We equip spraying contractors whose fields are often too wet, steep or tall-cropped for a tractor.
We need an electric multirotor drone that sprays them from the air.

1. It carries 70 litres of water-based spray (70 kg) and lays it at up to 30 litres a minute. The pilot must be able to change the droplet size in flight.
2. With a full tank it can hover for 5 minutes on one charge. For gusts and climbing it can lift half as much again as its full weight.
3. It runs on our 48 V, 20 Ah packs: 190 x 135 mm in plan, 318 mm high, 6.7 kg each, with blade contacts. Packs are changed by hand.
4. Ready to fly, it fits in a square of 3.5 m. For the road it folds by hand, with every cable left connected, into 1.5 x 1.5 m.
5. With packs in and the tank empty it weighs no more than 70 kg, so that two people can lift it.
6. The flying part comes off the spraying equipment without tools, so that it can carry other loads.
7. It stands safely with a full tank on a slope of 15 degrees.
8. It can be filled from either side, through an opening of at least 90 mm.
9. It detects obstacles ahead through dust and spray, holds its height over the crop, and sends the pilot a live picture.
10. It works outdoors, in rain and its own spray, and is hosed down every day.
11. We build 5,000 a year. We make light-alloy and plastic farm equipment, and have no shop for laying up fibre composites.

## Design

**What 132 kg in the air asks for**

The liquid weighs 70 kg. My first estimate for the aircraft with packs is 54 kg, but adding up parts and wiring comes nearer 62, so I size the lift for 132 kg. On four rotors that is 132 x 9.81 / 4 = 324 N each.

Six rotors would give some hope of landing after a motor failure. In a 3.5 m square, though, six in a ring can be only about 1.1 m across, some 6 m² of disc in all. Four propellers of 1,524 mm sweep 7.3 m² and need about a tenth less power. I take four, and accept that losing one rotor loses the aircraft. So the flight controller takes off only once the pilot has entered the edge of the ground cleared of people, and if a rotor fails it stops the others. It keeps inside that edge by its height, plus the way it flies in one second and in its fall: at 3 m and 5 m/s that is 3 + 5 x (1 + 0.78) = 12 m. A thrown blade would fly farther, so the blade's root has to rule that out.

Each propeller needs about 16.6 N m at 2,110 rpm for 320 N, and 28.5 N m at 2,720 rpm for 540 N. A frameless outrunner with a 145 x 26 mm stator is rated 17 N m, and 29 at peak, so it drives the propeller directly, without a reducer. At my heavier mass hover takes nearly 17 N m. That leaves no thermal margin, and every kilogram saved counts.

Hover draws about 350 A. One pack would last 20 / 350 h = 3.4 minutes, so there are two in parallel. They hang through the frame into a well in the tank, near the centre of mass.

**Two machines, latched**

Tank, pumps and legs could be built into the airframe, which would save a frame. But the flying part must come away, so I make a platform that stands on four pegs of a spray module, held by four over-centre latches. A welded frame of 40 x 25 mm aluminium tube carries the tank and the splayed legs.

The platform's centre is two die-cast A380 crossbeams joined by extruded side beams with screws and grooved pins. Each crossbeam takes two arms, a battery socket and its bus bars. Casting suits that mix of seats and threads; it asks for 1 degree of draft and walls near 3 mm, with thicker metal where the arm screws go.

**Arms that fold with their cables inside**

At peak, 540 N at 875 mm puts 472 N m on the arm's root. The arm is an extruded 6061-T6 tube, 48 mm with a 2 mm wall. Where it leaves its flange, 540 N x 813 mm / 3,190 mm³ = 138 MPa, a little over half of yield. Four M6 screws hold the flange; the lower pair takes about 3.5 kN each.

Plug-in arms would pack smaller, but would break leads that carry 88 A. So each arm swings sideways on a hinge 265 mm from its root. The pivot is two short screws, one above and one below, and the cables pass between them. If the pivots alone took the 329 N m there, each would see 329 / 0.064 = 5.1 kN, so the swinging half is forged 7075. The fixed half is a die-cast open cradle. A strap closes round the joint, a lever draws it tight past centre, and a sprung pin locks the lever. The fatigue strength of tube and cast cradle is still to be worked out.

The motors lean 4 degrees outward, which lifts the blades clear of the airframe, and 5 degrees about the arm. The second lean turns 320 N x sin 5° x 1.14 m = 32 N m of each rotor's thrust into yaw, on top of its 16.6 N m of reaction.

**Blades without carbon**

With no lay-up shop, the blades are injection-moulded in glass-filled nylon, in two shots: a 16 mm solid root would leave voids. Nylon is soft in twist, so the sections are thickest at a fifth of the chord, which keeps the mass near the line of lift. At 2,720 rpm each blade pulls with about 9 kN, and I estimate 80 MPa at the edge of its eye. That is high for damp nylon under repeated load. So the root must grow round the eye until fatigue strength covers it with a margin, which adds mass. The clamp must grow with it, as the folded root clears the teeter block by only 1 mm. Spin and fatigue tests come before any flight.

A rigid hub would be simpler. But pitching at 1 rad/s, a two-blade propeller of 0.1 kg m² at 221 rad/s puts up to 2 x 0.1 x 221 = 44 N m on the shaft, or 2 kN on bearings 22 mm apart, twice a turn. So the blade clamp rocks in a yoke, and the two 6004 bearings see mainly the lift, 540 N at most. The price is wear: each teeter bush carries hypot(270, 28.5 / 0.041) = 746 N, or 10.7 MPa on 10 x 7 mm. They need regular inspection.

**Thirty litres a minute, and drops of a chosen size**

Pressure nozzles tie droplet size to flow. A spinning disc sets it by speed, so one hangs under each rear motor. Flinging 0.25 kg/s from a 35 mm radius at 9,300 rpm takes 0.25 x 974 x 0.035² = 0.3 N m, which is the motor's rating. At 16,000 rpm the same torque passes only 8.7 litres a minute, so the finest drops come at reduced flow. The disc motor sits in a closed stalk, and its aluminium feed head lets the liquid cool it.

Two flexible-impeller pumps displace 6.2 cm³ a turn each: 18.6 litres a minute at 3,000 rpm, about 15 after slip. At 1 bar the liquid takes 0.1 N m of the motor's 0.35, and the rest is for the rubber's friction. The tank is rotation-moulded polyethylene with a 3 mm wall, since that process makes the wings, the sump and the pack well as one closed piece.

**Wiring, building and service**

Silicone leads of 16 mm² run inside the arms to the speed controllers, whose finned cases stand under the propellers. The delivery hoses run inside the rear arms. Radar scanner, camera, lamp, terrain radar, packs and the small motors are bought, and so are the stators and magnet rings of the lift motors.

The module is built first: frame, legs, tank, pumps, crossbars. The platform follows: centre frame, arms with their motors, nose, cables. It is then latched on, and the propellers and packs go in last. The filter, the pump impellers and the propellers come off without disturbing the frame.

**Against the list**

1. 70 litres: the tank takes just that up to its necks, with nothing over for moulding tolerance, so it must grow a little. 30 litres a minute: not shown, as the pumps' slip is a guess and the hose fittings narrow to 6 mm. Their pressure loss has to be worked out, then tested. Droplet size: set in flight by disc speed, to be measured.
2. Five minutes take 29 of 40 Ah: met on rated capacity, to be flown. Whether the motors stay cool enough is open: hover takes 16.8 of their 17 N m, at an estimated mass. Lift is 4 x 540 / 1,295 = 1.67 times the weight for 10 s: met by calculation at 48 V, as a gust is short, and at half as much again a climb gathers 5 m/s in 5 / (0.5 x 9.81) = 1 s. After 10 s the sockets' 600 A leave 1.67 x (600 / 760)^(2/3) = 1.43 times, and 1.3 on nearly empty packs. On nearly empty packs, at 42 V, half as much again takes 2,580 / 68 = 38 V before any losses. The winding's resistance has to be worked out, and its rpm/V raised if 4 V can't cover them.
3. Packs drop onto their sockets and lock with a sprung pin, if they have the 6 mm deep groove down each side and the pin hole that I drew. That, and whether their cells and fuses pass the currents below, has to be asked of the buyer; if not, guides, lock or packs must change. At full thrust each socket passes 380 A for seconds, and up to 380 x 48 / 42 = 434 A on nearly empty packs, which is too much for a plain 300 A socket. So I specify one that also carries 450 A for 10 s. After that the flight controller holds the two together to 600 A, where hover on nearly empty packs takes 350 x 48 / 42 = 400 A. How warm the packs' blades get in it is to be tested.
4. About 3.15 m each way in flight, and about 1.35 x 1.05 m folded: met. No cable is parted.
5. 54 kg by the first estimate, about 62 by the parts: met on either, to be weighed.
6. Partly missed: tank, pumps and legs come away once latches and plug are opened by hand, but the two spray heads are bolted under the rear arms and stay there. Whether the two delivery hoses also release without a tool is to be tested. Each head needs a locking clamp, a plug and a hose coupling that open by hand, at some cost in weight.
7. The feet stand 537 mm apart at the narrowest, and I put the centre of mass about 420 mm up, so it tips near 32 degrees: met. Landing on two feet bends a leg to 647 N x sin 26° x 463 mm / 1,155 mm³ = 114 MPa. Twice that load is close to yield. The socket's weld is weaker: it sees 647 N x sin 26° x 535 mm / 1,876 mm³ = 81 MPa, and twice that exceeds the 110 MPa or so that welded 6061 keeps. So the sockets need a thicker wall, and then a drop test.
8. A 104 mm neck on each wing, 101 mm at the mouth of its strainer: met.
9. Scanning radar and camera ahead, terrain radar below: fitted, to be tested in spray.
10. The electronics housings have gaskets, and their leads enter through seals, potting or sealed sockets. The packs' contacts and the bus bars are covered but not sealed: missed. The lift motors are open and draw air through their windings, so spray reaches them: missed, and my main worry for their life. The contacts and bars need seals, as wet ones can short and burn. To be worked out are a seal round the blades that the pack presses shut, and one for the crossbeam's window, which is open on both sides of the socket and lets water in to the bars. The windings must be sealed with a resin coat that leaves their air gaps open, and their cooling worked out again.
11. Castings, extrusions, forgings and mouldings suit 5,000 a year, and nothing is laid up: met.

**Still open**

The model that follows lacks these changes:

- Blade root and clamp, leg sockets, seals of contacts and bus bars, motor windings: they hold up release and any flight.
- Hand-opened spray heads, larger tank: they hold up release only.

Hover reaches the motors' rated 17 N m at 4 x 320 x 17 / 16.6 / 9.81 = 133.6 kg. That leaves 1.6 kg for all these changes together: to be weighed. Beyond it, the motors need a bigger stator.

design.py (build123d, millimetres) builds the pieces and their assembly, and ends with product, the parts list, where each made piece names the folder of its shop programs. Its other words: bodies: what moves as one, the first standing still; joins: how the copies of a body hold; joints: a tree, each at 0 in the pose drawn; stops: copies that meet at the end of a range; order: each copy with the way it comes from, and how far; show: about six seconds of the product at work; bends: pressed aside as the other moves; carries: the load of its use; yearly: how many are made in a year; spec: the ratings, loads, sizes and flows of such a product; drives: what moves each axis; tools: tool points with their payload; balances: it walks, flies, swims or balances; harnesses: wires and cables with their ends, holds and runs, cut to length; tolerances: datums, sizes and fits that matter, by piece. Part 1 of 5:

FILE: design.py
"""Crop-spraying quadcopter: a flight platform with four folding arms, latched onto a 70 litre spray module."""

import math
from collections import defaultdict
from functools import cache

from build123d import *


# The nose points to -y. Left and right are the aircraft's own, so left is +x.

PITCH = {3: 0.5, 4: 0.7, 5: 0.8, 6: 1, 8: 1.25, 10: 1.5, 16: 1.5, 22: 1}
TAP_DRILL = {3: 2.5, 4: 3.3, 5: 4.2, 6: 5, 8: 6.8, 10: 8.5, 22: 21}
CLEAR = {3: 3.4, 4: 4.5, 5: 5.5, 6: 6.6, 8: 8.4}
DRAFT, FORGE_DRAFT = 1, 3
SHELL = 2.5  # wall of mouldings and small die castings
WALL_ROUND, THIN_ROUND, RIB_ROUND = 1.5, 1, 0.7  # inside corners of mouldings: between walls, between walls of 2 mm, at ribs and bosses
EDGE_BREAK = 0.3  # of cut edges that a hand meets
SHUT_OFF = 3  # lean of a face along which two die halves shut on each other
FIN_PITCH, RUBBER_STRETCH, SQUEEZE = 5.8, 0.025, 0.2
SEAL_PROUD = 1  # of a lead seal over its notch, all round
PILOT = 2.4  # hole for a 2.9 tapping screw
SHAFT_SEAL = (8, 16, 5)  # DIN 3760, on pumps and atomizers
PLUNGER_PIN, PLUNGER_THREAD, PLUNGER_STROKE = 4, 16, 5  # M6 indexing plungers lock the arms' levers and the packs

# Centre frame; heights are over its underside
FRAME_Z, FRAME_HIGH, FRAME_WALL = 550, 80, 3
FRAME_SIDE, BAY_END = 138, 190
BEAM_WIDE, BEAM_HIGH, BEAM_WALL, BEAM_WEB = 32, 76, 3, 5
BEAM_X = FRAME_SIDE - BEAM_WIDE / 2
TONGUE_END, TONGUE_THICK, TONGUE_HIGH = 125, 8, 69.5
BEAM_SCREWS = [(y, z) for z in (14, 54) for y in (142, 174)]
BEAM_PINS, BEAM_PIN, BEAM_PIN_LONG = [(y, 34) for y in (137, 179)], 8, 12  # they take the arms' moment
POST_AT, POST_D, POST_HIGH, POST_FOOT, POST_FLANGE, POST_SCREW_R, POST_COLLAR = (120, 220), 31, 120, 48, 4, 20, (41, 20)
HANDLE_TOP, HANDLE_WIDE, HANDLE_SKIN = 195, 30, 3
HANDLE_FOOT, HANDLE_RIBS, HANDLE_RIB_ROUND = 11, (155.5, 161.5, 167.5, 181), 0.5
DUCT_LONG, DUCT_WIDE, DUCT_HIGH, DUCT_WALL, DUCT_SCREW_Y, DUCT_TIES = 230, 28, 20, 1.5, 80, (-100, 0, 100)
CATCH_Y, CATCH_SCREWS = 78, [(-14, 58), (14, 58), (0, 46)]
KEEPER_SCREW_Y = 12
PEG_Y = 168

# Packs, sockets and bus bars
PACK_WIDE, PACK_THICK, PACK_HIGH, PACK_HEAD, PACK_Z, PACK_Y = 190, 135, 318, 72, 370, 70.5
GUIDE_TOP, GUIDE_LOCK_Z, GUIDE_SCREW_Z = 94, 83, (14, 56)
SOCKET_TOP, SOCKET_SCREWS = 66, [(x, y) for x in (-58, 58) for y in (206, 230)]
BUS_Y, BUS_Z, BUS_THICK, BUS_SCREW_X = (206, 230), 40, 3, (-42, -14, 14, 42)
BUS_COVER_HALF, BUS_COVER_SCREW_X, BUS_COVER_SEAT, FUSE_TAB = 53, 28, 37.5, 1

# Nose
NOSE_Y, NOSE_BACK, NOSE_STEP, NOSE_HALF, NOSE_FLOOR, NOSE_RIM, NOSE_LIP = -398, -145, -269, 48, 528, 658, 620
NOSE_SCREWS = [(x, y) for x in (-24, 24) for y in (206, 250)]
NOSE_PORTS, NOSE_PORT_D = [(x, 580) for x in (-24, 24)], 25
HOOD_ROWS = [(-400, 54, 52, 658), (-350, 63, 56, 671), (-290, 73, 58, 683), (-215, 92, 60, 691), (-140, 90, 60, 693)]  # y, half width at hem and shoulder, crown
HOOD_HEM = [(-420, 622), (-332, 622), (-286, 657), (-258, 659), (-216, 638), (-145, 668), (-142, 720)]
HOOD_SCREWS = [(x * side, y, z) for x, y, z in ((53, -345, NOSE_LIP), (54, -178, NOSE_RIM)) for side in (1, -1)]
GRILLE_WIDE, GRILLE_HIGH, GRILLE_Z, GRILLE_THICK = 90, 22, 637, 0.8
PILOT_Y, PILOT_Z, PILOT_WIDE, PILOT_LONG, PILOT_PLATE = -217, 645, 83, 130, 2  # flight controller
PILOT_SCREWS, PILOT_BOARD, PILOT_BOARD_Y, PILOT_STANDS, STAND_HIGH = (36.5, 47), (60, 100), 10, (25, 30), 6
PILOT_GASKET, PILOT_FLANGE, DAMPER, DAMPER_STUD = 1, 2.5, 8, 4
PILOT_SOCKETS = {"J2": (-13, 4.8), "J1": (3, 4.4), "J5": (15, 3.3)}  # along the front edge: x, and the bundle's diameter
AERIAL_X, AERIAL_D = {"front": 21, "rear": 25}, 1.4
HUB_LONG, HUB_WIDE, HUB_HIGH, HUB_WALL, HUB_EAR, HUB_EAR_THICK, HUB_GASKET = 88, 70, 17, 2, 50, 4, 1.5
HUB_BOARD, HUB_BOARD_Z, HUB_SCREWS, HUB_Y, HUB_Z = (81, 63), 9.5, (36.5, 27.5), -333.5, 538
SOCKET_ROW = 21
HUB_SOCKETS = {"J1": (-32, 9, "XT30"), "J2": (32, 0, "2x03"), "J11": (-32, -7, "2x04"),
               **{f"J{3 + k}": (x, y, "1x04") for k, (x, y) in enumerate((x, y) for x in (23.25, 7.75, -7.75, -23.25) for y in (SOCKET_ROW, -SOCKET_ROW))}}
SPRAY_SOCKETS = {"J2": (32, 0, "2x03"), "J3": (20, -SOCKET_ROW, "2x03"), "J4": (-20, -SOCKET_ROW, "2x03"), "J5": (-20, SOCKET_ROW, "1x04")}  # 48 V on six pins, 12 V on four
SOCKET_BODY = {"XT30": (10.2, 5.2), "1x04": (8.4, 11), "2x03": (12.8, 9.8), "2x04": (12.5, 11.8)}  # sealed JST JWPF headers
SOCKET_HIGH = 12
MOTOR_BUS, ACCESSORY_BUS = ["GND", "MOTOR_CANH", "MOTOR_CANL"], ["GND", "CANH", "CANL"]
PAYLOAD_PINS = ["PAYLOAD", "PAYLOAD", "CANH", "GND", "GND", "CANL"]
HUB_PINS = {"J1": ["GND", "+48V"], "J2": PAYLOAD_PINS, **{f"J{n + 2}": [f"THROTTLE{n}", *MOTOR_BUS] for n in range(1, 5)},
            **{ref: [rail, *ACCESSORY_BUS] for ref, rail in (("J7", "+12V_PACKS"), ("J8", "+12V_PACKS"), ("J9", "+12V_AUX"), ("J10", "+12V_TERRAIN"))},
            "J11": ["+12V_MAIN", *MOTOR_BUS, *(f"THROTTLE{n}" for n in range(1, 5))]}
SPRAY_PINS = {"J2": PAYLOAD_PINS, **{ref: [rail, rail, *PAYLOAD_PINS[2:]] for ref, rail in (("J3", "RIGHT_PUMP"), ("J4", "LEFT_PUMP"))}, "J5": ["+12V", *ACCESSORY_BUS]}
ESC_PINS, ATOMIZER_PINS = ["THROTTLE", *MOTOR_BUS], ["ATOMIZER", "GND", "DISC_SPEED"]
SENSOR_PINS = ["+12V_SENSORS", *ACCESSORY_BUS, "+12V_SENSORS", "LAMP", "+12V_SENSORS", "GND", "USB_DP", "USB_DM"]
BOARD_THICK, RADIO_AT, RADIO_SOCKET = 1.6, (10.6, 38), (-6, -7.1)
RADAR_AT, DRUM_D, DRUM_LONG, HEAD_SIZE, HEAD_DEEP = (-50, -455, 570), 102, 180, 106, 64
DRUM_SCREW, SCANNER_SCREW = 41.5, 14
DRUM_GASKET, DRUM_GAP, DRUM_COLLAR = 1.5, 1, 6.4  # four collars on the radome stop its screws and set the gasket's squeeze
EYE_X, EYE_Z, EYE_D, EYE_DIMPLES = -29, (16, -24), 22, (13, 9)
BRACKET_THICK, BRACKET_NOSE_SCREWS, BRACKET_HEAD_SCREWS = 4, (30, 26), [(x, z) for x in (-14, -46) for z in (-22, 22)]
TERRAIN_Y, TERRAIN_SCREW = -362, (26, 16)

# Arms; x runs outward along the tube, and +y is the side to which the arm folds
ARM_Z, ARM_ROOT, ARM_SWEEP, ARM_LONG = 590, (140, 238), 40, 875
TUBE_D, TUBE_FLATS, TUBE_WALL, TUBE_PAST = 48, 45, 2, 35
SOCKET_D, SOCKET_LEAD_IN, SLEEVE_D = 48.4, 0.8, 57  # a glue line of 0.2 on a tube drawn to 48 +/- 0.1; paste epoxy fills the flats
FLANGE_WIDE, FLANGE_HIGH, FLANGE_THICK, FLANGE_LONG, FLANGE_LOCK = 76, 78, 7, 62, 20
UPPER_SCREW, LOWER_SCREW = (25, 30), (26, -29)  # the pattern leans with the draft of the cast wall that takes the inboard threads
FLANGE_SCREWS = [(s * y, z) for y, z in (UPPER_SCREW, LOWER_SCREW) for s in (1, -1)]
HINGE_X, PIVOT_Y, MOUTH, LIP, GROMMET_D = 265, 20, 45, 5, 30
CRADLE_START, CRADLE_END, CRADLE_HALF, CRADLE_BACK, CRADLE_LOCK = -90, 88, 35, 35.5, -70
KNUCKLE_END, KNUCKLE_LOCK, EAR_OUT, EAR_THICK, EAR_FILLET = 106, 96, 28, 10, 5
LATCH_X, STRAP_WIDE, LEVER_WIDE, LATCH_EYES, LATCH_PLAY, LATCH_PIN = 68, 16, 40, 32, 0.5, 6
STRAP_PIVOT, LEVER_PIVOT = (0, -42), (-14, 50)
TOE_ARM, TOE_R, TOE_ANGLE, PAST_CENTRE, LEVER_SLOT = 10.5, 3.5, -40, 10, -24
LOCK_EYE, LEVER_LOCK_Y, LEVER_LOCK_X = 5, -42.5, LATCH_X - LEVER_WIDE / 2 - 1 - PLUNGER_THREAD
FOLD, STRAP_SWING, LEVER_SWING = {"front": 138, "rear": 125}, 110, 117
STOW_ASIDE = {"front": -14, "rear": 17}
PIVOT_SHOULDER, PIN_PLAY, SETTING_SCREW, HOSE_EXIT, LEAD_EXIT = 7.5, 0.2, 10, ARM_LONG - 72, 14
BUSH, HINGE_BUSH = (10, 12, 18, 1, 7), (12, 14, 20, 1, 7)  # bore, outside, flange, its thickness, length; ISO 3547

# Speed controller; x from its middle, z from the arm's axis
ESC_X, ESC_HALF, ESC_WIDE, ESC_TAIL, ESC_TAIL_WIDE = ARM_LONG - 207, 77, 80, 111, 58
ESC_UNDER, ESC_DECK, ESC_ROOF, ESC_TOP, ESC_PAD = 27, 31, 56, 66, 1
ESC_CLAMPS = [(x, y) for x in (-70, 68) for y in (-32, 32)]
ESC_CASE_SCREWS = [(x, y) for x in (-48, 48) for y in (-35.5, 35.5)]
ESC_BOARD_SCREWS = [*ESC_CLAMPS, (8, -32), (8, 32)]  # four of them stand round the thermal pad
ESC_LEADS = {"signal": -58, "minus": -38, "plus": -18}
ESC_PHASE_X, ESC_PHASE_PITCH, ESC_BOARD_THICK, ESC_WINDOW, ESC_LEAD_HOLE = 89, 14, 2, 12, 5.8
ESC_FLANK_Z = 47
ESC_GASKET, BULLET = 0.5, (16, 10)  # the socket of an 8 mm bullet plug
HEAVY_D, SIGNAL_D, FEED_D, SIGNAL_OFF, FEED_OFF = 7.6, 3.9, 5.3, -3.2, 2.4  # leads, and where the thin ones stand in the window
PHASES = {"U": 1, "W": 0, "V": -1}  # their order across the arm
LENS_X, LENS_LONG = -67, 19

# Motor mount and what hangs on it; z from the arm's axis
MOTOR_ROLL, MOTOR_TILT = 5, 4  # about the arm, and outward, which lifts the blades clear of the airframe
MOUNT_LONG, MOUNT_DECK, MOUNT_DECK_THICK, MOUNT_HALF, MOUNT_LUG, MOUNT_BOLT_X = 72, 57, 6, 30, 11, 20
GUARD_END, GUARD_SCREW, GUARD_VENTS = 88, (19, 27), range(-22, 13, 8)
HANGER_BOLT, HANGER_EYE, HANGER_R, HANGER_FLOOR, HANGER_DEEP, PINCH_X = (24, -40), -90, 26, 4, 14, 8
STALK_LEAN, STALK_LONG, STALK_BORE, STALK_SCREW_Z = 11, 235, 53.2, 7
FEED_PORT_Z, FEED_PORT_END, FEED_SCREW_Y, DISC_Z, DISC_D = -16, 42, 15, -70, 70

# Motor; z from the mount's deck
STATOR_D, STATOR_BORE, STATOR_Z, STATOR_HIGH, STATOR_SLOTS, MAGNETS, AIR_GAP = 145, 110, 19, 26, 36, 42, 0.6
BELL_D, BELL_BORE, BELL_RIM, BELL_ROOF, BELL_TOP, BELL_BOSS = 162, 157, 12, 54, 57, 64
CARRIER_FOOT_R, CARRIER_FEET, CARRIER_HUB, CARRIER_UNDER, CARRIER_PARTING = 41, (60, 120, 240, 300), 53, 8, 19
BEARING, BEARING_SPLIT, BEARING_SEAT, JOURNAL = (20, 42, 12), 27, 41.98, 20.01  # 6004 with C3 play, N6 seat and k6 journal
BEARING_Z, SHAFT_END, SHAFT_HEAD = (13, 35), 9, 28
COVER_THICK, BEARING_COVER_R, COOLING_SCREW_R = 1.5, 27, 51
BEARING_COVER_SCREWS, COOLING_SCREWS = (0, 120, 240), (30, 150, 270)

# Propeller; z from the teeter bolt
TEETER_Z, TEETER = 98, 10.5
YOKE_LONG, YOKE_WIDE, YOKE_GAP, YOKE_BASE, YOKE_TOP, YOKE_TAPER, YOKE_SCREWS = 46, 65, 48.6, 6, 12, 12, (15, 17)
BLOCK_LONG, CLAMP_WIDE, CLAMP_GAP, PLATE_THICK, BLOCK_SCREWS = 44, 46, 22, 6, (14, 15)
TEETER_PLAY = 0.06  # along the bolt; two shims, each chosen for its side, keep the propeller on the motor's axis
TEETER_SHIM = (YOKE_GAP - CLAMP_WIDE - TEETER_PLAY) / 2 - BUSH[3]
BUFFER_X, BUFFER_D, BUFFER_HIGH, STOP_RIB = 15, 10, 8, (6, 10.5)
SLEEVE_SHORT = 0.5  # so that the locknut sets the friction of a stalk
DISC_SPRING, SPRING_SET, FRICTION_THICK = (14.2, 28, 0.8), 1, 2  # DIN 2093 C28, 1.8 high when free: 800 N as set
BLADE_BOLT_X, BLADE_ROOT_R, BLADE_ROOT_THICK, BLADE_SLEEVE, BLADE_CONE, BLADE_FOLD = 45, 22, 16, 14, 2.5, 92.5
BLADE_ROWS = [(34, 40, 14.5, 0, 20, 10.5), (55, 43, 14, 6, 21, 6.5), (85, 62, 12.5, 16, 24, 2.5), (120, 81, 11.5, 20, 28, 1.2), (170, 84, 11, 17, 29, 1),
              (215, 83, 10.5, 14.4, 28.5, 1), (260, 81, 10, 12.3, 28, 1), (320, 77, 9.5, 10.5, 26.5, 1), (380, 73, 8.9, 9.2, 25, 0.9),
              (500, 64, 7.4, 7.2, 22, 0.9), (610, 55, 5.4, 5.7, 19, 0.8), (680, 48, 3.9, 5.2, 16, 0.8), (717, 38, 2.8, 5.2, 10, 0.8)]  # x, chord, thickness, pitch angle, leading edge, trailing land; thicker in nylon than in carbon
BLADE_CREST = 0.2  # share of the chord at which a section is thickest
CORE_THICK, CORE_INSET, CORE_START = 6, 4, 0.06
CORE_ROWS = [(0.9, 5.5, 3), (0.85, 5.5, 3), (0.7, 5.5, 1.5), (0.62, 5.2, 1.2), (0.6, 4.8, 1), (0.59, 4.5, 1), (0.58, 4.2, 1),
             (0.56, 3.8, 1), (0.54, 3.4, 1), (0.48, 2.4, 1), (0.36, 1.4, 1)]  # its end as a share of the chord, thickness, land

# Spray module
RAIL_X, RAIL_Z, RAIL_WIDE, RAIL_HIGH, RAIL_WALL, RAIL_END, CROSS_Y = 118, 500, 40, 25, 2, 220, 200
LEG_Y, LEG_SPLAY, LEG_HEADING, LEG_D, LEG_WALL, LEG_START, LEG_END = 193, 26, 50, 30, 2, 12, 535
LEG_SOCKET_D, LEG_SOCKET_WALL, LEG_SOCKET_LONG, LEG_BOLT = 35, 2.4, 72, 50
BAR_D, BAR_WALL, BAR_DOWN, BAR_SHORT, BAR_BOLT, TEE_WALL = 25, 2, 328, 22, 42, 3.5
TANK_WALL, TANK_KEEL, TANK_WAIST, TANK_DECK, TANK_TOP, TANK_DRAFT = 3, 85, 285, 446, 497, 5
TANK_BACK, SUMP_BACK, SUMP_LEAN, WELL_HALF, WELL_FLOOR = 182, 197, 2, 105, 365
TANK_PLAN = [(355, -180), (445, -80), (445, 60), (355, TANK_BACK)]
BELLY_Z, BELLY_SLOPE = 120, 0.5  # the wings' floors rise from this height on the centre line
TANK_SCREWS = [(x, y) for x in (-127, 127) for y in (-120, 0, 120)]
SADDLE_LONG, SADDLE_SCREWS = 80, (28, 25)
FILLER_AT, NECK_D, NECK_TOP, NECK_MOUTH, NECK_PITCH, CAP_D, GASKET_THICK = (335, -8), 130, 474, 104, 3, 158, 2
LEVEL_X, LEVEL_Y, LEVEL_STEM, LEVEL_HOLE, OUTLET_HOLE, GROMMET_SQUEEZE = 20, 150, 12, 16, 26, 1
INSERT_D, INSERT_FLANGE, RIVET_NUT_D = 12, 3, 7
DRAIN_Y, DRAIN_HOLE, DRAIN_THREAD, DRAIN_DEEP = 110, 22, 16, 10
PICKUP_D, PICKUP_BORE, PICKUP_LONG, PICKUP_DIP = 18, 15, 430, 5

# Pumps; x and z on the sump's rear face, from its top edge
OUTLET_Z, OUTLET_D, OUTLET_LONG, BRANCH_END, PORT_D, PORT_BORE = -163, 32, 112, 36, 14, 10
PUMP_OUT, PUMP_PLATE, PUMP_MOTOR_D, PUMP_MOTOR_LONG = 100, 4, 66, 55
PUMP_ROTOR_D, PUMP_ROTOR_LONG = 28, 22
PUMP_BORE, PUMP_CAM, PUMP_FLOOR, PUMP_HIGH, PUMP_PORT_Z, PUMP_PORT_END, PUMP_SCREW_R, PUMP_COVER = 40, 2, 10, 36, 21, 46, 29.5, 4
PUMP_PLATE_SCREWS, PUMP_BACK_SCREW, SPRAY_HUB_Z = [(x * side, z) for x, z in ((78, -27), (18, -108)) for side in (1, -1)], 20, -28


# ---------------------------------------------------------------- features

ADD, CUT, KEEP = Mode.ADD, Mode.SUBTRACT, Mode.INTERSECT
TOP, SIDE, FRONT = Plane.XY, Plane.YZ, Plane.XZ  # their normals are +z, +x and -y
PX, NX, PY, NY, UP, DOWN = (1, 0, 0), (-1, 0, 0), (0, 1, 0), (0, -1, 0), (0, 0, 1), (0, 0, -1)
BOTH = (1, -1)


def sin(angle):
    return math.sin(math.radians(angle))


def cos(angle):
    return math.cos(math.radians(angle))


def tan(angle):
    return math.tan(math.radians(angle))


def polar(radius, angle, centre=(0, 0)):
    return centre[0] + radius * cos(angle), centre[1] + radius * sin(angle)


def four(x, y):
    return [(x, y), (-x, y), (-x, -y), (x, -y)]


def span(x0, x1, y0, y1, r=0):
    """The corners of a rectangle. A corner is (x, y) or (x, y, radius)."""
    return [(x0, y0, r), (x1, y0, r), (x1, y1, r), (x0, y1, r)]


def rect(width, height, r=0, x=0, y=0):
    return span(x - width / 2, x + width / 2, y - height / 2, y + height / 2, r)


def mirror_x(half):
    return [*half, *((-p[0], *p[1:]) for p in reversed(half) if p[0])]


def mirror_y(half):
    return [*half, *((p[0], -p[1], *p[2:]) for p in reversed(half) if p[1])]


def swung(corners, angle):
    return [(p[0] * cos(angle) - p[1] * sin(angle), p[0] * sin(angle) + p[1] * cos(angle), *p[2:]) for p in corners]


def inset(corners, by):
    """The same outline with every side moved inward."""
    points = [Vector(p[0], p[1]) for p in corners]
    turn = math.copysign(1, sum(a.cross(b).Z for a, b in zip(points, points[1:] + points[:1])))
    moved = []
    for k, corner in enumerate(corners):
        a, b = (points[k] - points[k - 1]).normalized(), (points[(k + 1) % len(points)] - points[k]).normalized()
        p = points[k] + Vector(-a.Y - b.Y, a.X + b.X) * (turn * by / (1 + a.dot(b)))
        r = corner[2] if len(corner) > 2 else 0
        moved.append((p.X, p.Y, max(r - by * math.copysign(1, turn * a.cross(b).Z), 0.3) if r else 0))
    return moved


def outline(corners, on=TOP):
    """A sketch of straight sides and rounded corners."""
    with BuildSketch(on) as sketch:
        Polygon(*[p[:2] for p in corners], align=None)
        for radius in sorted({p[2] for p in corners if len(p) > 2 and p[2]}):
            spots = [p[:2] for p in corners if p[2:] == (radius,)]
            fillet([v for v in sketch.vertices() if min(math.dist(s, (v.X, v.Y)) for s in spots) < 0.001], radius)
    return sketch.sketch


def pad(corners, start, end, draft=0, on=TOP, mode=ADD):
    """Extrudes an outline between two heights over a plane; with draft it narrows toward the end."""
    if not draft:
        return extrude(outline(corners, on.offset(start)), end - start, dir=on.z_dir, mode=mode)
    narrow = inset(corners, abs(end - start) * tan(draft))
    return loft([outline(corners, on.offset(start)), outline(narrow, on.offset(end))], ruled=True, mode=mode)


def swell(corners, low, parting, high, draft, on=TOP, mode=ADD):
    """An extrusion that is drafted both ways from its parting plane."""
    return loft([outline(inset(corners, abs(h - parting) * tan(draft)), on.offset(h)) for h in (low, parting, high)], ruled=True, mode=mode)


def turned(profile, at=(0, 0, 0), way=UP, mode=ADD):
    """Revolves a profile of (radius, height) about an axis."""
    across = Plane(at, z_dir=way)
    return revolve(outline(profile, Plane(at, across.x_dir, -across.y_dir)), Axis(at, way), mode=mode)


def peg(at, way, d, length, draft=0, mode=ADD):
    """A round boss, pin or cored hole."""
    return turned([(0, 0), (d / 2, 0), (d / 2 - length * tan(draft), length), (0, length)], at, way, mode)


def boss(at, d, high, draft):
    """An upright boss with a rounded root."""
    r, foot = d / 2, d / 2 + RIB_ROUND + 0.1
    return turned([(0, -1), (foot, -1), (foot, 0), (r, 0, RIB_ROUND), (r - high * tan(draft), high), (0, high)], at)


def rib_section(middle, thick, floor, top, root):
    """The corners (height, across) of a rib with rounded roots."""
    half = thick / 2
    flank = [(floor - 1, half + root + 0.05, 0), (floor, half + root + 0.05, 0), (floor, half, root), (top, half - (top - floor) * tan(DRAFT), 0)]
    return [(high, middle + across, r) for high, across, r in mirror_y(flank)]


def ring(bore, outside, start, end, at=(0, 0, 0), way=UP, mode=ADD):
    return turned(span(bore / 2, outside / 2, start, end), at, way, mode)


def hexagon(flats):
    return [polar(flats / 2 / cos(30), 60 * k) for k in range(6)]


def flatted(d, flat):
    """The section of a shaft with one flat."""
    with BuildSketch() as section:
        Circle(d / 2)
        with Locations((flat + d / 2, 0)):
            Rectangle(d, d, mode=CUT)
    return section.sketch


def hole(at, along, d, depth, **more):
    """A drilled hole, at its full diameter to that depth."""
    return {"at": tuple(at), "along": tuple(along), "d": d, "depth": depth, **more}


def tapped(at, along, size, depth):
    return hole(at, along, TAP_DRILL[size], depth + 3 * PITCH[size], tap=size, tap_depth=depth, pitch=PITCH[size])


def reamed(at, along, d, depth):
    return hole(at, along, d - (0.25 if d > 13 else 0.2), depth + 1, ream=d)


def drill(holes):
    """Cuts a list of holes, each with its drill point, thread and countersink."""
    tools = []
    for h in holes:
        r, depth = h.get("ream", h["d"]) / 2, h["depth"]
        mouth = [(h["tap"] / 2, 0), (h["tap"] / 2, h["tap_depth"]), (r, h["tap_depth"])] if "tap" in h else [(r, 0)]
        if "countersink" in h:
            mouth[:1] = [(h["countersink"] / 2, 0), (mouth[0][0], h["countersink"] / 2 - mouth[0][0])]
        side = Wire.make_polygon([(x, 0, z) for x, z in [(0, 0), *mouth, (r, depth), (0, depth + r / tan(59))]])
        tools.append(Plane(h["at"], z_dir=h["along"]) * Solid.revolve(Face(side), 360, Axis.Z))
    if tools:
        add(tools, mode=CUT)


def repeated(corners, start, end, draft, places, on=TOP, mode=ADD):
    """A pattern of fins, ribs or slots."""
    with BuildPart(mode=Mode.PRIVATE) as one:
        pad(corners, start, end, draft, on)
    add([Pos(at) * one.part for at in places], mode=mode)


def flanks(part):
    """Each edge between two faces, with their normals."""
    sides = defaultdict(list)
    for face in part.faces():
        for edge in face.edges():
            sides[edge].append(face)
    return [(e, *(face.normal_at(e @ 0.5) for face in f)) for e, f in sides.items() if len(f) == 2]


def creases(part):
    """The edges at which two faces meet at an angle."""
    return [e for e, a, b in flanks(part) if a.get_angle(b) > 3]


def inside_corners(part, where=lambda middle: True):
    """The hollow edges at which two walls meet."""
    return [e for e, a, b in flanks(part) if a.get_angle(b) > 50 and where(e @ 0.5) and part.is_inside(e @ 0.5 + (a - b) * 0.02)]


# ---------------------------------------------------------------- centre frame

def root_xy(inward, across):
    """A point of the crossbeam's plan, measured from the middle of an arm's seat."""
    return (ARM_ROOT[0] - inward * cos(ARM_SWEEP) - across * sin(ARM_SWEEP), ARM_ROOT[1] - inward * sin(ARM_SWEEP) + across * cos(ARM_SWEEP))


FRAME_END = root_xy(0, FLANGE_WIDE / 2)[1]
SEAT_WALL, SEAT_STOCK, SEAT_LIP, ROOT_HOLE = 5.5, 1.7, 3.3, 25
SEAT_PAD, SEAT_PAD_FROM, SEAT_LAND = 8.7, 19.5, 15.5  # an arm's outboard threads go through a pad; its grommet lies on the land
ROOT_WALL, ROOT_WALL_LONG = 9.8, 10  # its inboard threads lie along the middle of this wall
SEAT_NECK = 3.5  # the seat is thinner beside that wall, so that their junction casts sound
ROOT_WALL_IN, ROOT_WALL_OUT = (s * ROOT_WALL / 2 - LOWER_SCREW[0] - (ARM_Z - FRAME_Z + LOWER_SCREW[1]) * tan(DRAFT) for s in BOTH)
POST_SCREWS = [polar(POST_SCREW_R, a) for a in (0, 180)]
CROSSBEAM_HOLES = [
    *(hole((s * ARM_ROOT[0], ARM_ROOT[1], ARM_Z - FRAME_Z), (-s * cos(ARM_SWEEP), -sin(ARM_SWEEP), 0), ROOT_HOLE, 9, countersink=ROOT_HOLE + 2 * EDGE_BREAK) for s in BOTH),
    *(tapped((s * root_xy(0, v)[0], root_xy(0, v)[1], ARM_Z - FRAME_Z + z), (-s * cos(ARM_SWEEP), -sin(ARM_SWEEP), 0), 6, SEAT_PAD + 4) for s in BOTH for v, z in FLANGE_SCREWS),
    *(tapped((s * (FRAME_SIDE - BEAM_WEB), y, z), (-s, 0, 0), 5, 11) for s in BOTH for y, z in BEAM_SCREWS),
    *(reamed((s * (FRAME_SIDE - BEAM_WEB), y, z), (-s, 0, 0), BEAM_PIN, TONGUE_THICK) for s in BOTH for y, z in BEAM_PINS),
    *(tapped((s * POST_AT[0], POST_AT[1], FRAME_HIGH), DOWN, 10, 11) for s in BOTH),
    *(tapped((s * POST_AT[0] + x, POST_AT[1] + y, FRAME_HIGH), DOWN, 3, 8) for s in BOTH for x, y in POST_SCREWS),
    *(tapped((x, y, FRAME_HIGH), DOWN, 5, 18) for x, y in NOSE_SCREWS),
    *(tapped((x, y, SOCKET_TOP), UP, 4, 8.5) for x, y in SOCKET_SCREWS),
    *(hole((x, FRAME_END, z - FRAME_Z), NY, NOSE_PORT_D, 6, countersink=NOSE_PORT_D + 2) for x, z in NOSE_PORTS)]
CROSSBEAM_PLAN = mirror_x([(FRAME_SIDE - 2, BAY_END, 2), (*root_xy(ROOT_WALL_LONG, ROOT_WALL_OUT), 30),
                           (*root_xy(SEAT_LIP, ROOT_WALL_OUT), 0.8), (*root_xy(SEAT_LIP, -FLANGE_WIDE / 2 - 1), 2),
                           root_xy(EDGE_BREAK, -FLANGE_WIDE / 2 - 1), root_xy(-SEAT_STOCK, SEAT_STOCK + EDGE_BREAK - FLANGE_WIDE / 2 - 1),  # the seat's cut runs out on a cast bevel
                           (*root_xy(-SEAT_STOCK, FLANGE_WIDE / 2 - SEAT_STOCK * tan(ARM_SWEEP)), 2)])
CROSSBEAM_ROOM = mirror_x([(104, BAY_END + FRAME_WALL, 30), (127.5, BAY_END + 5.5, 12),
                           (*root_xy(ROOT_WALL_LONG, ROOT_WALL_IN), 30), (*root_xy(SEAT_NECK, ROOT_WALL_IN), 2.5),
                           *((*root_xy(SEAT_WALL, -s * SEAT_LAND), 3) for s in BOTH), (*root_xy(SEAT_PAD, SEAT_PAD_FROM), 2),
                           (*root_xy(SEAT_PAD, FLANGE_WIDE / 2 + (SEAT_PAD - SEAT_WALL) * tan(ARM_SWEEP)), 3)])
PACK_WINDOW = span(-66, 66, BUS_Z + BUS_THICK - 1, SOCKET_TOP + 1, 3)  # the wall beneath it ties the two arms together


@cache
def make_crossbeam(blank=False):
    with BuildPart() as beam:
        pad(CROSSBEAM_PLAN, 0, FRAME_HIGH, DRAFT)
        pad(CROSSBEAM_ROOM, 0, FRAME_HIGH - FRAME_WALL, DRAFT, mode=CUT)
        pad(PACK_WINDOW, -BAY_END, -BAY_END - 6, 2, FRONT, CUT)
        roof, face = FRAME_HIGH - 1, FRAME_SIDE - BEAM_WEB
        for side in BOTH:
            # a tongue goes into each side beam
            loft([outline(span(side * (face - TONGUE_THICK + d), side * face, TONGUE_END + d, BAY_END + 2.5), TOP.offset(z))
                  for z, d in ((0, 0), (TONGUE_HIGH, TONGUE_HIGH * tan(DRAFT)))], ruled=True)
            pad(rect(50, 17, 8, side * POST_AT[0], POST_AT[1]), roof, roof - 5.5, 3)
        for x, y in NOSE_SCREWS:
            peg((x, y, roof), DOWN, 11, 10, 2)
            peg((x, y, roof - 10), UP, 4, 8, 2, CUT)
        for x, y in SOCKET_SCREWS:
            peg((x, y, roof), DOWN, 8.8, roof - SOCKET_TOP, 1.5)
        if not blank:
            for side in BOTH:
                pad([(side * x, y) for x, y in (root_xy(u, v) for u, v in ((0, -45), (-9, -45), (-9, 45), (0, 45)))], -1, FRAME_HIGH + 1, mode=CUT)
            outside = beam.faces().filter_by(lambda f: f.area > FLANGE_WIDE * FRAME_HIGH / 2 and f.normal_at().Y > 0.5 and f.center().Y > POST_AT[1])
            chamfer(outside.edges().filter_by(TOP), EDGE_BREAK)
            drill(CROSSBEAM_HOLES)
    return beam.part


BEAM_LONG = 2 * BAY_END - 1
BEAM_SECTION = span(-BEAM_WIDE / 2, BEAM_WIDE / 2, -BEAM_WALL - 0.3, BEAM_HIGH - BEAM_WALL, 3)
BEAM_ROOM = span(SHELL - BEAM_WIDE / 2, BEAM_WIDE / 2 - BEAM_WEB, -0.5, BEAM_HIGH - 2 * BEAM_WALL, 0.4)
BEAM_VOID = [BEAM_ROOM[0], (-5, -0.5), (-3.5, 1), (2.5, 1), (2.5, -0.5), *BEAM_ROOM[1:],  # with a band behind each row of threads
             *((BEAM_ROOM[0][0] + x, z + rise) for z in reversed(GUIDE_SCREW_Z) for x, rise in ((0, 5.5), (2, 3.5), (2, -3.5), (0, -5.5)))]
SIDE_BEAM_HOLES = [
    *(hole((BEAM_WIDE / 2, s * y, z), NX, CLEAR[5], 6) for s in BOTH for y, z in BEAM_SCREWS),
    *(reamed((BEAM_WIDE / 2, s * y, z), NX, BEAM_PIN, BEAM_WEB) for s in BOTH for y, z in BEAM_PINS),
    *(tapped((BEAM_WIDE / 2, s * CATCH_Y + y, z), NX, 5, 7) for s in BOTH for y, z in CATCH_SCREWS),
    *(tapped((-BEAM_WIDE / 2, s * PACK_Y, z), PX, 4, 6.5) for s in BOTH for z in GUIDE_SCREW_Z),
    *(tapped((0, s * DUCT_SCREW_Y, BEAM_SECTION[0][1]), UP, 4, 6.5) for s in BOTH),
    *(hole((RAIL_X - BEAM_X, s * PEG_Y, BEAM_SECTION[0][1]), UP, 11, 5.5) for s in BOTH)]
BEAM_UNDER = FRAME_Z + BEAM_SECTION[0][1]


@cache
def make_side_beam():
    with BuildPart() as beam:
        pad(BEAM_SECTION, -BEAM_LONG / 2, BEAM_LONG / 2, on=FRONT)
        pad(BEAM_VOID, -BEAM_LONG / 2, BEAM_LONG / 2, on=FRONT, mode=CUT)
        drill(SIDE_BEAM_HOLES)
    return beam.part


DUCT_SECTION = mirror_x([(0, 0), (DUCT_WIDE / 2, 0, 2.5), (DUCT_WIDE / 2, -DUCT_HIGH, 3), (4.5, -DUCT_HIGH, 0.6), (4.5, DUCT_WALL - DUCT_HIGH, 0.6),
                         (DUCT_WIDE / 2 - DUCT_WALL, DUCT_WALL - DUCT_HIGH, 1.5), (DUCT_WIDE / 2 - DUCT_WALL, -DUCT_WALL, 1)][1:])
DUCT_HOLES = [*(hole((0, s * DUCT_SCREW_Y, 0), DOWN, 5, 3) for s in BOTH), *(hole((DUCT_WIDE / 2, y, -5.5), NX, 5, DUCT_WIDE + 1) for y in DUCT_TIES)]


@cache
def make_cable_duct():
    with BuildPart() as duct:
        pad(DUCT_SECTION, -DUCT_LONG / 2, DUCT_LONG / 2, on=FRONT)
        drill(DUCT_HOLES)
    return duct.part


HANDLE_OUTLINE = mirror_x([(188, 74, 2), (186, 108, 14), (122, HANDLE_TOP, 22)]) + mirror_x([(-152, 74, 2), (-150, 106, 10), (-106, HANDLE_TOP - 28, 14)])
HANDLE_ROOM = [(y, z, max(r, HANDLE_SKIN)) for y, z, r in inset(HANDLE_OUTLINE, HANDLE_SKIN)]


@cache
def make_handle():
    """A ribbed channel, open toward the packs; x = 0 is the side beam's outer face."""
    with BuildPart() as handle:
        pad(HANDLE_OUTLINE, 0, HANDLE_SKIN, 25, SIDE)
        pad(HANDLE_OUTLINE, 0, -HANDLE_WIDE, DRAFT / 2, SIDE)
        with BuildPart(mode=CUT) as pockets:
            pad(HANDLE_ROOM, -HANDLE_WIDE, 0, DRAFT / 2, SIDE)
            for y, z, angle in [(0, 181, 0), *((s * y, z, -s * a) for s in BOTH for y, z, a in ((55, 181, 0), (112, 178, 27), (143, 141, 54), (168, 104, 70)))]:
                pad([(y + p[0], z + p[1]) for p in swung(rect(2, 44), angle)], 1, -HANDLE_WIDE, DRAFT / 2, SIDE, CUT)
            fillet([e for e in creases(pockets.part) if e.center().X > 1 - HANDLE_WIDE], WALL_ROUND)
        for side in BOTH:
            pad([(side * 134, 45, 6), (side * 184, 45, 3), (side * 184, 72.5, 6), (side * 134, 72.5, 6)], 0, HANDLE_SKIN, 5, SIDE)
            pad(span(side * 153, side * 183.5, 66, 80), 0, HANDLE_SKIN, 5, SIDE)
            with BuildPart():
                for y in HANDLE_RIBS:
                    pad(rib_section(side * y, 3.2, HANDLE_SKIN, HANDLE_FOOT + 1, HANDLE_RIB_ROUND), 45, 105)
                pad([(2, 47), (HANDLE_FOOT, 50), (HANDLE_FOOT, 80), (2, 104)], -BAY_END, BAY_END, on=FRONT, mode=KEEP)
            with BuildPart():
                for z in (47.8, 60.6):
                    pad(rib_section(z, 2.8, HANDLE_SKIN, HANDLE_FOOT, HANDLE_RIB_ROUND), -BAY_END, BAY_END, on=FRONT)
                pad(span(side * 138, side * 181, 40, 70), 2, HANDLE_FOOT - 2, DRAFT, SIDE, KEEP)
            for y, z in BEAM_SCREWS[2:]:
                peg((0, side * y, z), PX, 6, HANDLE_SKIN, mode=CUT)
    return handle.part


@cache
def make_antenna_post():
    r, collar, high = POST_D / 2, POST_COLLAR[0] / 2, POST_COLLAR[1]
    with BuildPart() as post:
        turned([(POST_FOOT / 2, 0), (POST_FOOT / 2 - 0.1, POST_FLANGE, 0.8), (collar, POST_FLANGE, 0.6), (collar - 0.3, high, 2), (r, high, 0.6), (r - 1.2, POST_HIGH, 3), (0, POST_HIGH),
                (0, POST_HIGH - 2), (r - 3.2, POST_HIGH - 2, 1), (r - 1.8, 0)])
        with BuildPart(mode=CUT):
            peg((0, 0, 0), UP, 2 * (collar - 2.2), high - 2.2, DRAFT)
            for x, y in POST_SCREWS:
                peg((x, y, 0), UP, 11, high, -DRAFT, CUT)
        for x, y in POST_SCREWS:
            peg((x, y, POST_FLANGE), UP, 7, high, -DRAFT, CUT)
            peg((x, y, 0), UP, CLEAR[3], POST_FLANGE, mode=CUT)
    return post.part


GUIDE_DEEP, GUIDE_WIDE = 17, 20
GUIDE_OUTLINE = mirror_x([(GUIDE_WIDE / 2, -2, 3), (GUIDE_WIDE / 2, GUIDE_TOP - 12, 10), (7, GUIDE_TOP, 3)])


GUIDE_HOLES = [tapped((0, 0, GUIDE_LOCK_Z), PX, 6, GUIDE_DEEP + 2)]


@cache
def make_pack_guide(blank=False):
    """A hollow rail with a lead-in."""
    with BuildPart() as guide:
        pad(GUIDE_OUTLINE, GUIDE_DEEP, 0, DRAFT, SIDE)
        pad(inset(GUIDE_OUTLINE, SHELL), GUIDE_DEEP, 3, DRAFT, SIDE, CUT)
        for z in GUIDE_SCREW_Z:
            peg((0, 0, z), PX, CLEAR[4], 3, mode=CUT)
        pad(rect(10.6, 12, 5, 0, GUIDE_LOCK_Z), 2, GUIDE_DEEP, DRAFT / 2, SIDE)
        peg((GUIDE_DEEP, 0, GUIDE_LOCK_Z), NX, 4.8, GUIDE_DEEP, DRAFT / 2, CUT)
        if not blank:
            drill(GUIDE_HOLES)
    return guide.part


BUS_OUTLINE = rect(102, 17, 3)


@cache
def make_bus_bar():
    with BuildPart() as bar:
        pad(BUS_OUTLINE, 0, BUS_THICK)
        with Locations(*((x, 0, BUS_THICK) for x in BUS_SCREW_X)):
            Hole(CLEAR[5] / 2)
    return bar.part


BUS_COVER_SCREWS = [(s * BUS_COVER_SCREW_X, sum(BUS_Y) / 2) for s in BOTH]


@cache
def make_bus_cover():
    """It shuts the crossbeam beneath the bus bars, and its two walls stand between the plus and the minus lugs"""
    with BuildPart() as cover:
        pad(span(-BUS_COVER_HALF, BUS_COVER_HALF, BAY_END, FRAME_END, 4), 0, -2, 3)
        for x, y in BUS_COVER_SCREWS:
            pad(rect(40, 2.2, 0.8, x, y), 0, BUS_Z + 2, DRAFT / 2)
            peg((x, y, 0), UP, 11.4, BUS_Z - 0.5, DRAFT)
            peg((x, y, BUS_Z - 0.5), UP, 6.4, BUS_THICK + 0.5, DRAFT)
            peg((x, y, -2), UP, 7.8, BUS_COVER_SEAT + 2, DRAFT, CUT)
            peg((x, y, BUS_COVER_SEAT), UP, CLEAR[3], 10, mode=CUT)
        fillet(inside_corners(cover.part, lambda p: p.Z < BUS_COVER_SEAT - 1), THIN_ROUND)
    return cover.part


# ---------------------------------------------------------------- nose

DECK_Z = FRAME_Z + FRAME_HIGH
NOSE_PLAN = span(-NOSE_HALF, NOSE_HALF, NOSE_Y + 0.5, NOSE_BACK, 8)
NOSE_SKY = [(-440, NOSE_LIP), (-330, NOSE_LIP), (-282, NOSE_RIM), (-100, NOSE_RIM), (-100, 720), (-440, 720)]
TERRAIN_LEAD, NOSE_DRAIN = (38, TERRAIN_Y), (36, -281)


def nose_tub(wall):
    """The tub's outside, or with a wall its room: deep ahead of the crossbeam, shallow over it."""
    with BuildPart() as tub:
        pad(inset(NOSE_PLAN, wall), NOSE_RIM + 1, NOSE_FLOOR + wall, DRAFT)
        pad(inset([(NOSE_STEP, DECK_Z, 1.5), (-100, DECK_Z), (-100, 500), (NOSE_STEP - 130 * tan(DRAFT), 500)], -wall), -60, 60, on=SIDE, mode=CUT)
    return tub.part


LEAD_HOLE, SENSOR_LEAD = 10, ((NOSE_RIM + 1 - 590) * tan(DRAFT) - NOSE_HALF, -366, 590)
HOOD_FRAME_HOLES = [*(hole((x, NOSE_STEP + 1, z), NY, NOSE_PORT_D, 7) for x, z in NOSE_PORTS), hole((-NOSE_HALF, *SENSOR_LEAD[1:]), PX, LEAD_HOLE, 6)]
NOSE_BOSS = 7

@cache
def make_hood_frame(blank=False):
    with BuildPart() as tub:
        add(nose_tub(0))
        pad(rect(76, 68, 5, 0, RADAR_AT[2]), -NOSE_Y - 4, -NOSE_Y, 3, FRONT)  # seat of the sensor bracket
        fillet(inside_corners(tub.part), RIB_ROUND)
        with BuildPart(mode=CUT) as room:
            add(nose_tub(SHELL))
            fillet([e for e in creases(room.part) if e.center().Z < NOSE_RIM], WALL_ROUND)
        pad(NOSE_SKY, -60, 60, on=SIDE, mode=CUT)
        for x, y, z in HOOD_SCREWS:
            pad(span(math.copysign(NOSE_HALF - 2, x), x + math.copysign(5, x), y - 7, y + 7, 1.5), z, z - 3, DRAFT)
            peg((x, y, z), DOWN, CLEAR[3], 3, mode=CUT)
        for x, y in NOSE_SCREWS:
            boss((x, -y, DECK_Z + SHELL), 12, NOSE_BOSS - SHELL, 3)
            peg((x, -y, DECK_Z + NOSE_BOSS), DOWN, 5.9, NOSE_BOSS, DRAFT, CUT)
        for x, y in four(*PILOT_SCREWS):
            boss((x, PILOT_Y + y, DECK_Z + SHELL), 8.4, PILOT_Z - DAMPER - DECK_Z - SHELL, DRAFT)
            peg((x, PILOT_Y + y, PILOT_Z - DAMPER), DOWN, 4, DAMPER_STUD + 1, mode=CUT)
        for side in BOTH:
            boss((0, HUB_Y + side * HUB_EAR, NOSE_FLOOR + SHELL), 9.5, HUB_Z - NOSE_FLOOR - SHELL, DRAFT)
            peg((0, HUB_Y + side * HUB_EAR, HUB_Z), DOWN, 5, 7.5, mode=CUT)
            peg((side * NOSE_DRAIN[0], NOSE_DRAIN[1], NOSE_FLOOR), UP, 5, SHELL, mode=CUT)
        for x, y in four(*TERRAIN_SCREW):
            peg((x, TERRAIN_Y + y, NOSE_FLOOR), UP, CLEAR[3], SHELL, mode=CUT)
        peg((*TERRAIN_LEAD, NOSE_FLOOR), UP, 8, SHELL, mode=CUT)
        for x, z in four(*BRACKET_NOSE_SCREWS):
            peg((x, NOSE_Y, RADAR_AT[2] + z), PY, 4.8, 7, DRAFT, CUT)
        if not blank:
            drill(HOOD_FRAME_HOLES)
    return tub.part


def hood_skin(wall):
    """The hood's crowned outside with its two flared wings, or with a wall its room."""
    with BuildPart() as skin:
        loft([outline(inset(mirror_x([(hem, 612), (shoulder, crown - 8, 9), (0, crown, 200)]), wall), FRONT.offset(-y)) for y, hem, shoulder, crown in HOOD_ROWS])
        if wall:
            front = HOOD_ROWS[0][0] + wall
            pad([(front - 0.4, 600), (front - 0.4 + 80 * tan(DRAFT), 680), (front - 20, 680), (front - 20, 600)], -100, 100, on=SIDE, mode=CUT)
    return skin.part


HOOD_UNDER = [*HOOD_HEM, (-100, 720), (-100, 560), (-420, 560)]


@cache
def make_hood():
    front = -HOOD_ROWS[0][0]
    with BuildPart() as hood:
        add(hood_skin(0))
        add(hood_skin(SHELL), mode=CUT)
        pad(HOOD_UNDER, -120, 120, on=SIDE, mode=CUT)
        with BuildPart():
            for x, y, z in HOOD_SCREWS:
                peg((x, y, z), UP, 6, 50, -DRAFT / 2)
                pad(span(x, x * 1.4, y - 0.8, y + 0.8), z + 3, z + 50, -DRAFT / 2)
                peg((x, y, z), UP, PILOT, 12, mode=CUT)
            add(hood_skin(SHELL / 2), mode=KEEP)
        pad(rect(GRILLE_WIDE + 0.6, GRILLE_HIGH + 0.6, 5.3, 0, GRILLE_Z), front, front - 1.2, on=FRONT, mode=CUT)
        pad(rect(GRILLE_WIDE - 4, GRILLE_HIGH - 4, 4, 0, GRILLE_Z), front, front - 6, 2, FRONT, CUT)
    return hood.part


GRILLE_OUTLINE = rect(GRILLE_WIDE, GRILLE_HIGH, 5)
GRILLE_HOLE, GRILLE_HOLES = 3.5, [(5 * k + 2.5 * (row % 2), 4.4 * row - 6.6) for row in range(4) for k in range(-8, 9 - row % 2)]


@cache
def make_grille():
    with BuildPart() as grille:
        pad(GRILLE_OUTLINE, 0, GRILLE_THICK)
        with Locations(*((x, y, GRILLE_THICK) for x, y in GRILLE_HOLES)):
            Hole(GRILLE_HOLE / 2)
    return grille.part


def plate(corners, thick, holes, windows=()):
    """A flat stamping with round holes (x, y, diameter) and windows."""
    with BuildPart() as sheet:
        pad(corners, 0, thick)
        for window in windows:
            pad(window, 0, thick, mode=CUT)
        for x, y, d in holes:
            with Locations((x, y, thick)):
                Hole(d / 2)
    return sheet.part


def seal_notch(sizes, floor=0, below=0):
    """A notch for a seal in a case's rim: half its width at the rim and at the top, and its height."""
    foot, head, high = sizes
    return mirror_x([(foot, floor - below), (head, floor + high, 2)])


def wall_seal(sizes, holes):
    """It fills such a notch and grips the leads (x, height, diameter). z = 0 is the wall's inner face, behind which its flange lies."""
    foot, head, high = sizes
    with BuildPart() as seal:
        pad(inset(seal_notch(sizes), -SEAL_PROUD), 0, 4, 2)
        pad(seal_notch((foot + 1.5, head + 1.5, high + 1.5), below=SEAL_PROUD), 0, -1.5, 2)
        for x, y, d in holes:
            peg((x, y, -1.5), UP, d, 5.5, mode=CUT)
    return seal.part


PILOT_OUTLINE = rect(PILOT_WIDE, PILOT_LONG, 5)
PILOT_SCREW_HOLES = [(x, y, CLEAR[3]) for x, y in four(*PILOT_SCREWS)]
PILOT_PLATE_HOLES = [*PILOT_SCREW_HOLES, *((x, PILOT_BOARD_Y + y, 4.2) for x, y in four(*PILOT_STANDS))]
PILOT_CASE_PLAN, PILOT_ROOF, PILOT_MOUTH, PILOT_LEAD_Z = rect(66, PILOT_LONG, 4), 18, (28.5, 27.8, 13.5), 9
PILOT_OPENING, PILOT_RIM = span(-30.5, 30.5, 5 - PILOT_LONG / 2, PILOT_LONG / 2 - 3, 2), PILOT_PLATE + PILOT_GASKET * (1 - SQUEEZE)


@cache
def make_flight_controller_plate():
    return plate(PILOT_OUTLINE, PILOT_PLATE, PILOT_PLATE_HOLES)


@cache
def make_flight_controller_case():
    with BuildPart() as case:
        pad(PILOT_CASE_PLAN, 0, PILOT_ROOF, 2)
        for side in BOTH:
            pad(span(side * 31.5, side * PILOT_WIDE / 2, -PILOT_LONG / 2 + 3, PILOT_LONG / 2 - 3, 2), 0, PILOT_FLANGE, 3)
        repeated(rect(2, PILOT_LONG - 8, 0.8), PILOT_ROOF - 0.5, PILOT_ROOF + 5, 2, [(FIN_PITCH * k, 0, 0) for k in range(-5, 6)])
        pad(inset(PILOT_CASE_PLAN, 2), 0, PILOT_ROOF - 2, 2, mode=CUT)
        pad(seal_notch(PILOT_MOUTH), PILOT_LONG / 2 - 4, PILOT_LONG / 2 + 1, on=FRONT, mode=CUT)
        for x, y in four(*PILOT_SCREWS):
            peg((x, y, PILOT_FLANGE), DOWN, 3.6, PILOT_FLANGE, 2, CUT)
    return case.part


@cache
def make_flight_controller_gasket():
    return plate(PILOT_OUTLINE, PILOT_GASKET, PILOT_SCREW_HOLES, [PILOT_OPENING])


@cache
def make_cable_seal():
    leads = [*PILOT_SOCKETS.values(), *((s * x, AERIAL_D) for x in AERIAL_X.values() for s in BOTH)]
    return wall_seal(PILOT_MOUTH, [(x, PILOT_LEAD_Z, d) for x, d in leads])


@cache
def make_flight_controller_board():
    return plate(rect(*PILOT_BOARD, 2), BOARD_THICK, [(x, y, 3.2) for x, y in four(*PILOT_STANDS)])


HUB_PLAN = rect(HUB_LONG, HUB_WIDE, 5)


@cache
def make_hub_box():
    with BuildPart() as box:
        swell(HUB_PLAN, 0, HUB_EAR_THICK, HUB_HIGH, DRAFT)
        for side in BOTH:
            pad(span(side * (HUB_LONG / 2 - 5), side * (HUB_EAR + 6), -7, 7, 4), HUB_EAR_THICK, 0, DRAFT)
            peg((side * HUB_EAR, 0, HUB_EAR_THICK), DOWN, 4.7, HUB_EAR_THICK, DRAFT, CUT)
        pad(inset(HUB_PLAN, HUB_WALL), HUB_HIGH, HUB_WALL, DRAFT, mode=CUT)
        fillet(inside_corners(box.part, lambda p: abs(p.X) < HUB_LONG / 2 - 1), THIN_ROUND)
        for x, y in four(*HUB_SCREWS):
            boss((x, y, HUB_WALL), 6.2, HUB_BOARD_Z - HUB_WALL, DRAFT)
            peg((x, y, HUB_BOARD_Z), DOWN, PILOT, HUB_BOARD_Z - HUB_WALL, mode=CUT)
    return box.part


HUB_WELL = HUB_BOARD_Z + BOARD_THICK + 1.6  # the lid's screws bear here
HUB_LID_Z, HUB_GASKET_HOLES = HUB_HIGH + HUB_GASKET * (1 - SQUEEZE), [(x, y, 9) for x, y in four(*HUB_SCREWS)]


def socket_windows(sockets, play=-0.15):
    return [inset(rect(*SOCKET_BODY[kind], 1.2, x, y), -play) for x, y, kind in sockets.values()]


def hub_lid(sockets):
    """A lid with a window for each socket; four wells press the board onto the box's bosses."""
    top = HUB_LID_Z + HUB_WALL
    with BuildPart() as lid:
        pad(HUB_PLAN, HUB_LID_Z, top, 5)
        for x, y in four(*HUB_SCREWS):
            peg((x, y, HUB_LID_Z), DOWN, 9.4, HUB_LID_Z - HUB_BOARD_Z - BOARD_THICK, 2)
            peg((x, y, top), DOWN, 6.6, top - HUB_WELL, 2, CUT)
            peg((x, y, 0), UP, 3.2, top, mode=CUT)
        for window in socket_windows(sockets, 0.8):
            pad(window, top, HUB_LID_Z, 2, mode=CUT)
    return lid.part


def hub_gasket(sockets):
    """It lies on the box's rim and grips each socket and well."""
    return plate(HUB_PLAN, HUB_GASKET, HUB_GASKET_HOLES, socket_windows(sockets))


@cache
def make_central_hub_gasket():
    return hub_gasket(HUB_SOCKETS)


@cache
def make_payload_hub_gasket():
    return hub_gasket(SPRAY_SOCKETS)


@cache
def make_central_hub_lid():
    return hub_lid(HUB_SOCKETS)


@cache
def make_payload_hub_lid():
    return hub_lid(SPRAY_SOCKETS)


@cache
def make_central_hub_board():
    return plate(rect(*HUB_BOARD, 2), BOARD_THICK, [(x, y, 3.2) for x, y in four(*HUB_SCREWS)])


@cache
def make_payload_hub_board():
    return plate(rect(*HUB_BOARD, 2), BOARD_THICK, [(x, y, 3.2) for x, y in four(*HUB_SCREWS)])


HEAD_SECTION, HEAD_WALL, DRUM_FLANGE = rect(HEAD_SIZE - 2, HEAD_SIZE, 20), 3, 3
HEAD_FRONT = HEAD_SIZE / 2
HEAD_LEAD = (-30, HEAD_FRONT, 0)
SENSOR_HEAD_HOLES = [
    *(tapped((0, y, z), NX, 3, 7) for y, z in four(DRUM_SCREW, DRUM_SCREW)),
    *(hole((-HEAD_DEEP, y, z), PX, CLEAR[3], 5) for y, z in four(SCANNER_SCREW, SCANNER_SCREW)),
    *(tapped((x, HEAD_FRONT, z), NY, 4, 8) for x, z in BRACKET_HEAD_SCREWS),
    *(tapped((EYE_X, -HEAD_FRONT, z), PY, EYE_D, 9) for z in EYE_Z),
    hole(HEAD_LEAD, NY, LEAD_HOLE, 8)]


@cache
def make_sensor_head(blank=False):
    """The finned housing of lamp, camera and scanner drive; x = 0 is the radome's seat."""
    with BuildPart() as head:
        pad(HEAD_SECTION, 0, -HEAD_DEEP, DRAFT, SIDE)
        fillet(head.faces().sort_by(Axis.X)[0].edges(), 4)
        repeated(rect(80, 2.6, 1), 1 - HEAD_DEEP, -HEAD_DEEP - 10, 2, [(0, 0, SCANNER_SCREW / 2 * k) for k in range(-5, 6) if abs(k) != 2], SIDE)
        for z in EYE_Z:
            pad(rect(44, 30, 5, EYE_X, z), HEAD_FRONT - 6, HEAD_FRONT, 5, FRONT)
        for x, z in four(*EYE_DIMPLES):
            peg((EYE_X + x, -HEAD_FRONT, sum(EYE_Z) / 2 + z), PY, 4.5, 1.2, 10, CUT)
        pad(span(-54, -6, -30, 30, 4), 4 - HEAD_FRONT, -HEAD_FRONT, 5, FRONT)  # the bracket's seat
        with BuildPart(mode=CUT):
            pad(inset(HEAD_SECTION, HEAD_WALL), 0, HEAD_WALL - HEAD_DEEP, DRAFT, SIDE)
            for angle in range(45, 360, 90):
                pad(swung(span(DRUM_SCREW / cos(45) - 3.2, 70, -3.2, 3.2, 3), angle), 0, -HEAD_DEEP, -DRAFT / 2, SIDE, CUT)
        if not blank:
            drill(SENSOR_HEAD_HOLES)
    return head.part


@cache
def make_radome():
    r, tip = DRUM_D / 2, DRUM_D / 2 - DRUM_LONG * tan(0.6)
    with BuildPart() as dome:
        pad(HEAD_SECTION, 0, DRUM_FLANGE, DRAFT, SIDE)
        turned([(0, 0), (r, 0), (tip, DRUM_LONG, 9), (0, DRUM_LONG)], way=PX)
        fillet(inside_corners(dome.part), 0.9)  # as wide as the flange allows
        turned([(0, 0), (r - SHELL, 0), (tip - SHELL, DRUM_LONG - SHELL, 6.5), (0, DRUM_LONG - SHELL)], way=PX, mode=CUT)
        for y, z in four(DRUM_SCREW, DRUM_SCREW):
            peg((0, y, z), NX, DRUM_COLLAR, DRUM_GAP, 5)
            peg((-DRUM_GAP, y, z), PX, CLEAR[3], DRUM_GAP + DRUM_FLANGE, mode=CUT)
    return dome.part


DRUM_GASKET_HOLES, DRUM_GASKET_OPENING = [(x, y, DRUM_COLLAR * (1 - RUBBER_STRETCH)) for x, y in four(DRUM_SCREW, DRUM_SCREW)], rect(96, 98, 46)


@cache
def make_radome_gasket():
    """Closed-cell EPDM foam keeps spray and wash water from the scanner; it clings to the radome's collars"""
    return plate(HEAD_SECTION, DRUM_GASKET, DRUM_GASKET_HOLES, [DRUM_GASKET_OPENING])


BRACKET_OUTLINE = span(RADAR_AT[0] - 57, 41, -37, 37, 8)
BRACKET_HOLES = [*((RADAR_AT[0] + x, z, CLEAR[4]) for x, z in BRACKET_HEAD_SCREWS), (RADAR_AT[0] + HEAD_LEAD[0], 0, 18), (0, 0, 36)]
BRACKET_THREADS = [tapped((x, z, 0), UP, 4, 6) for x, z in four(*BRACKET_NOSE_SCREWS)]


@cache
def make_sensor_bracket():
    with BuildPart() as bracket:
        add(plate(BRACKET_OUTLINE, BRACKET_THICK, BRACKET_HOLES))
        drill(BRACKET_THREADS)
    return bracket.part


# ---------------------------------------------------------------- arms

def lock_threads(x, outside):
    """Two screws in a sleeve pin the tube that is bonded into it."""
    return [tapped((x, 0, s * outside / 2), (0, 0, -s), 4, 8) for s in BOTH]
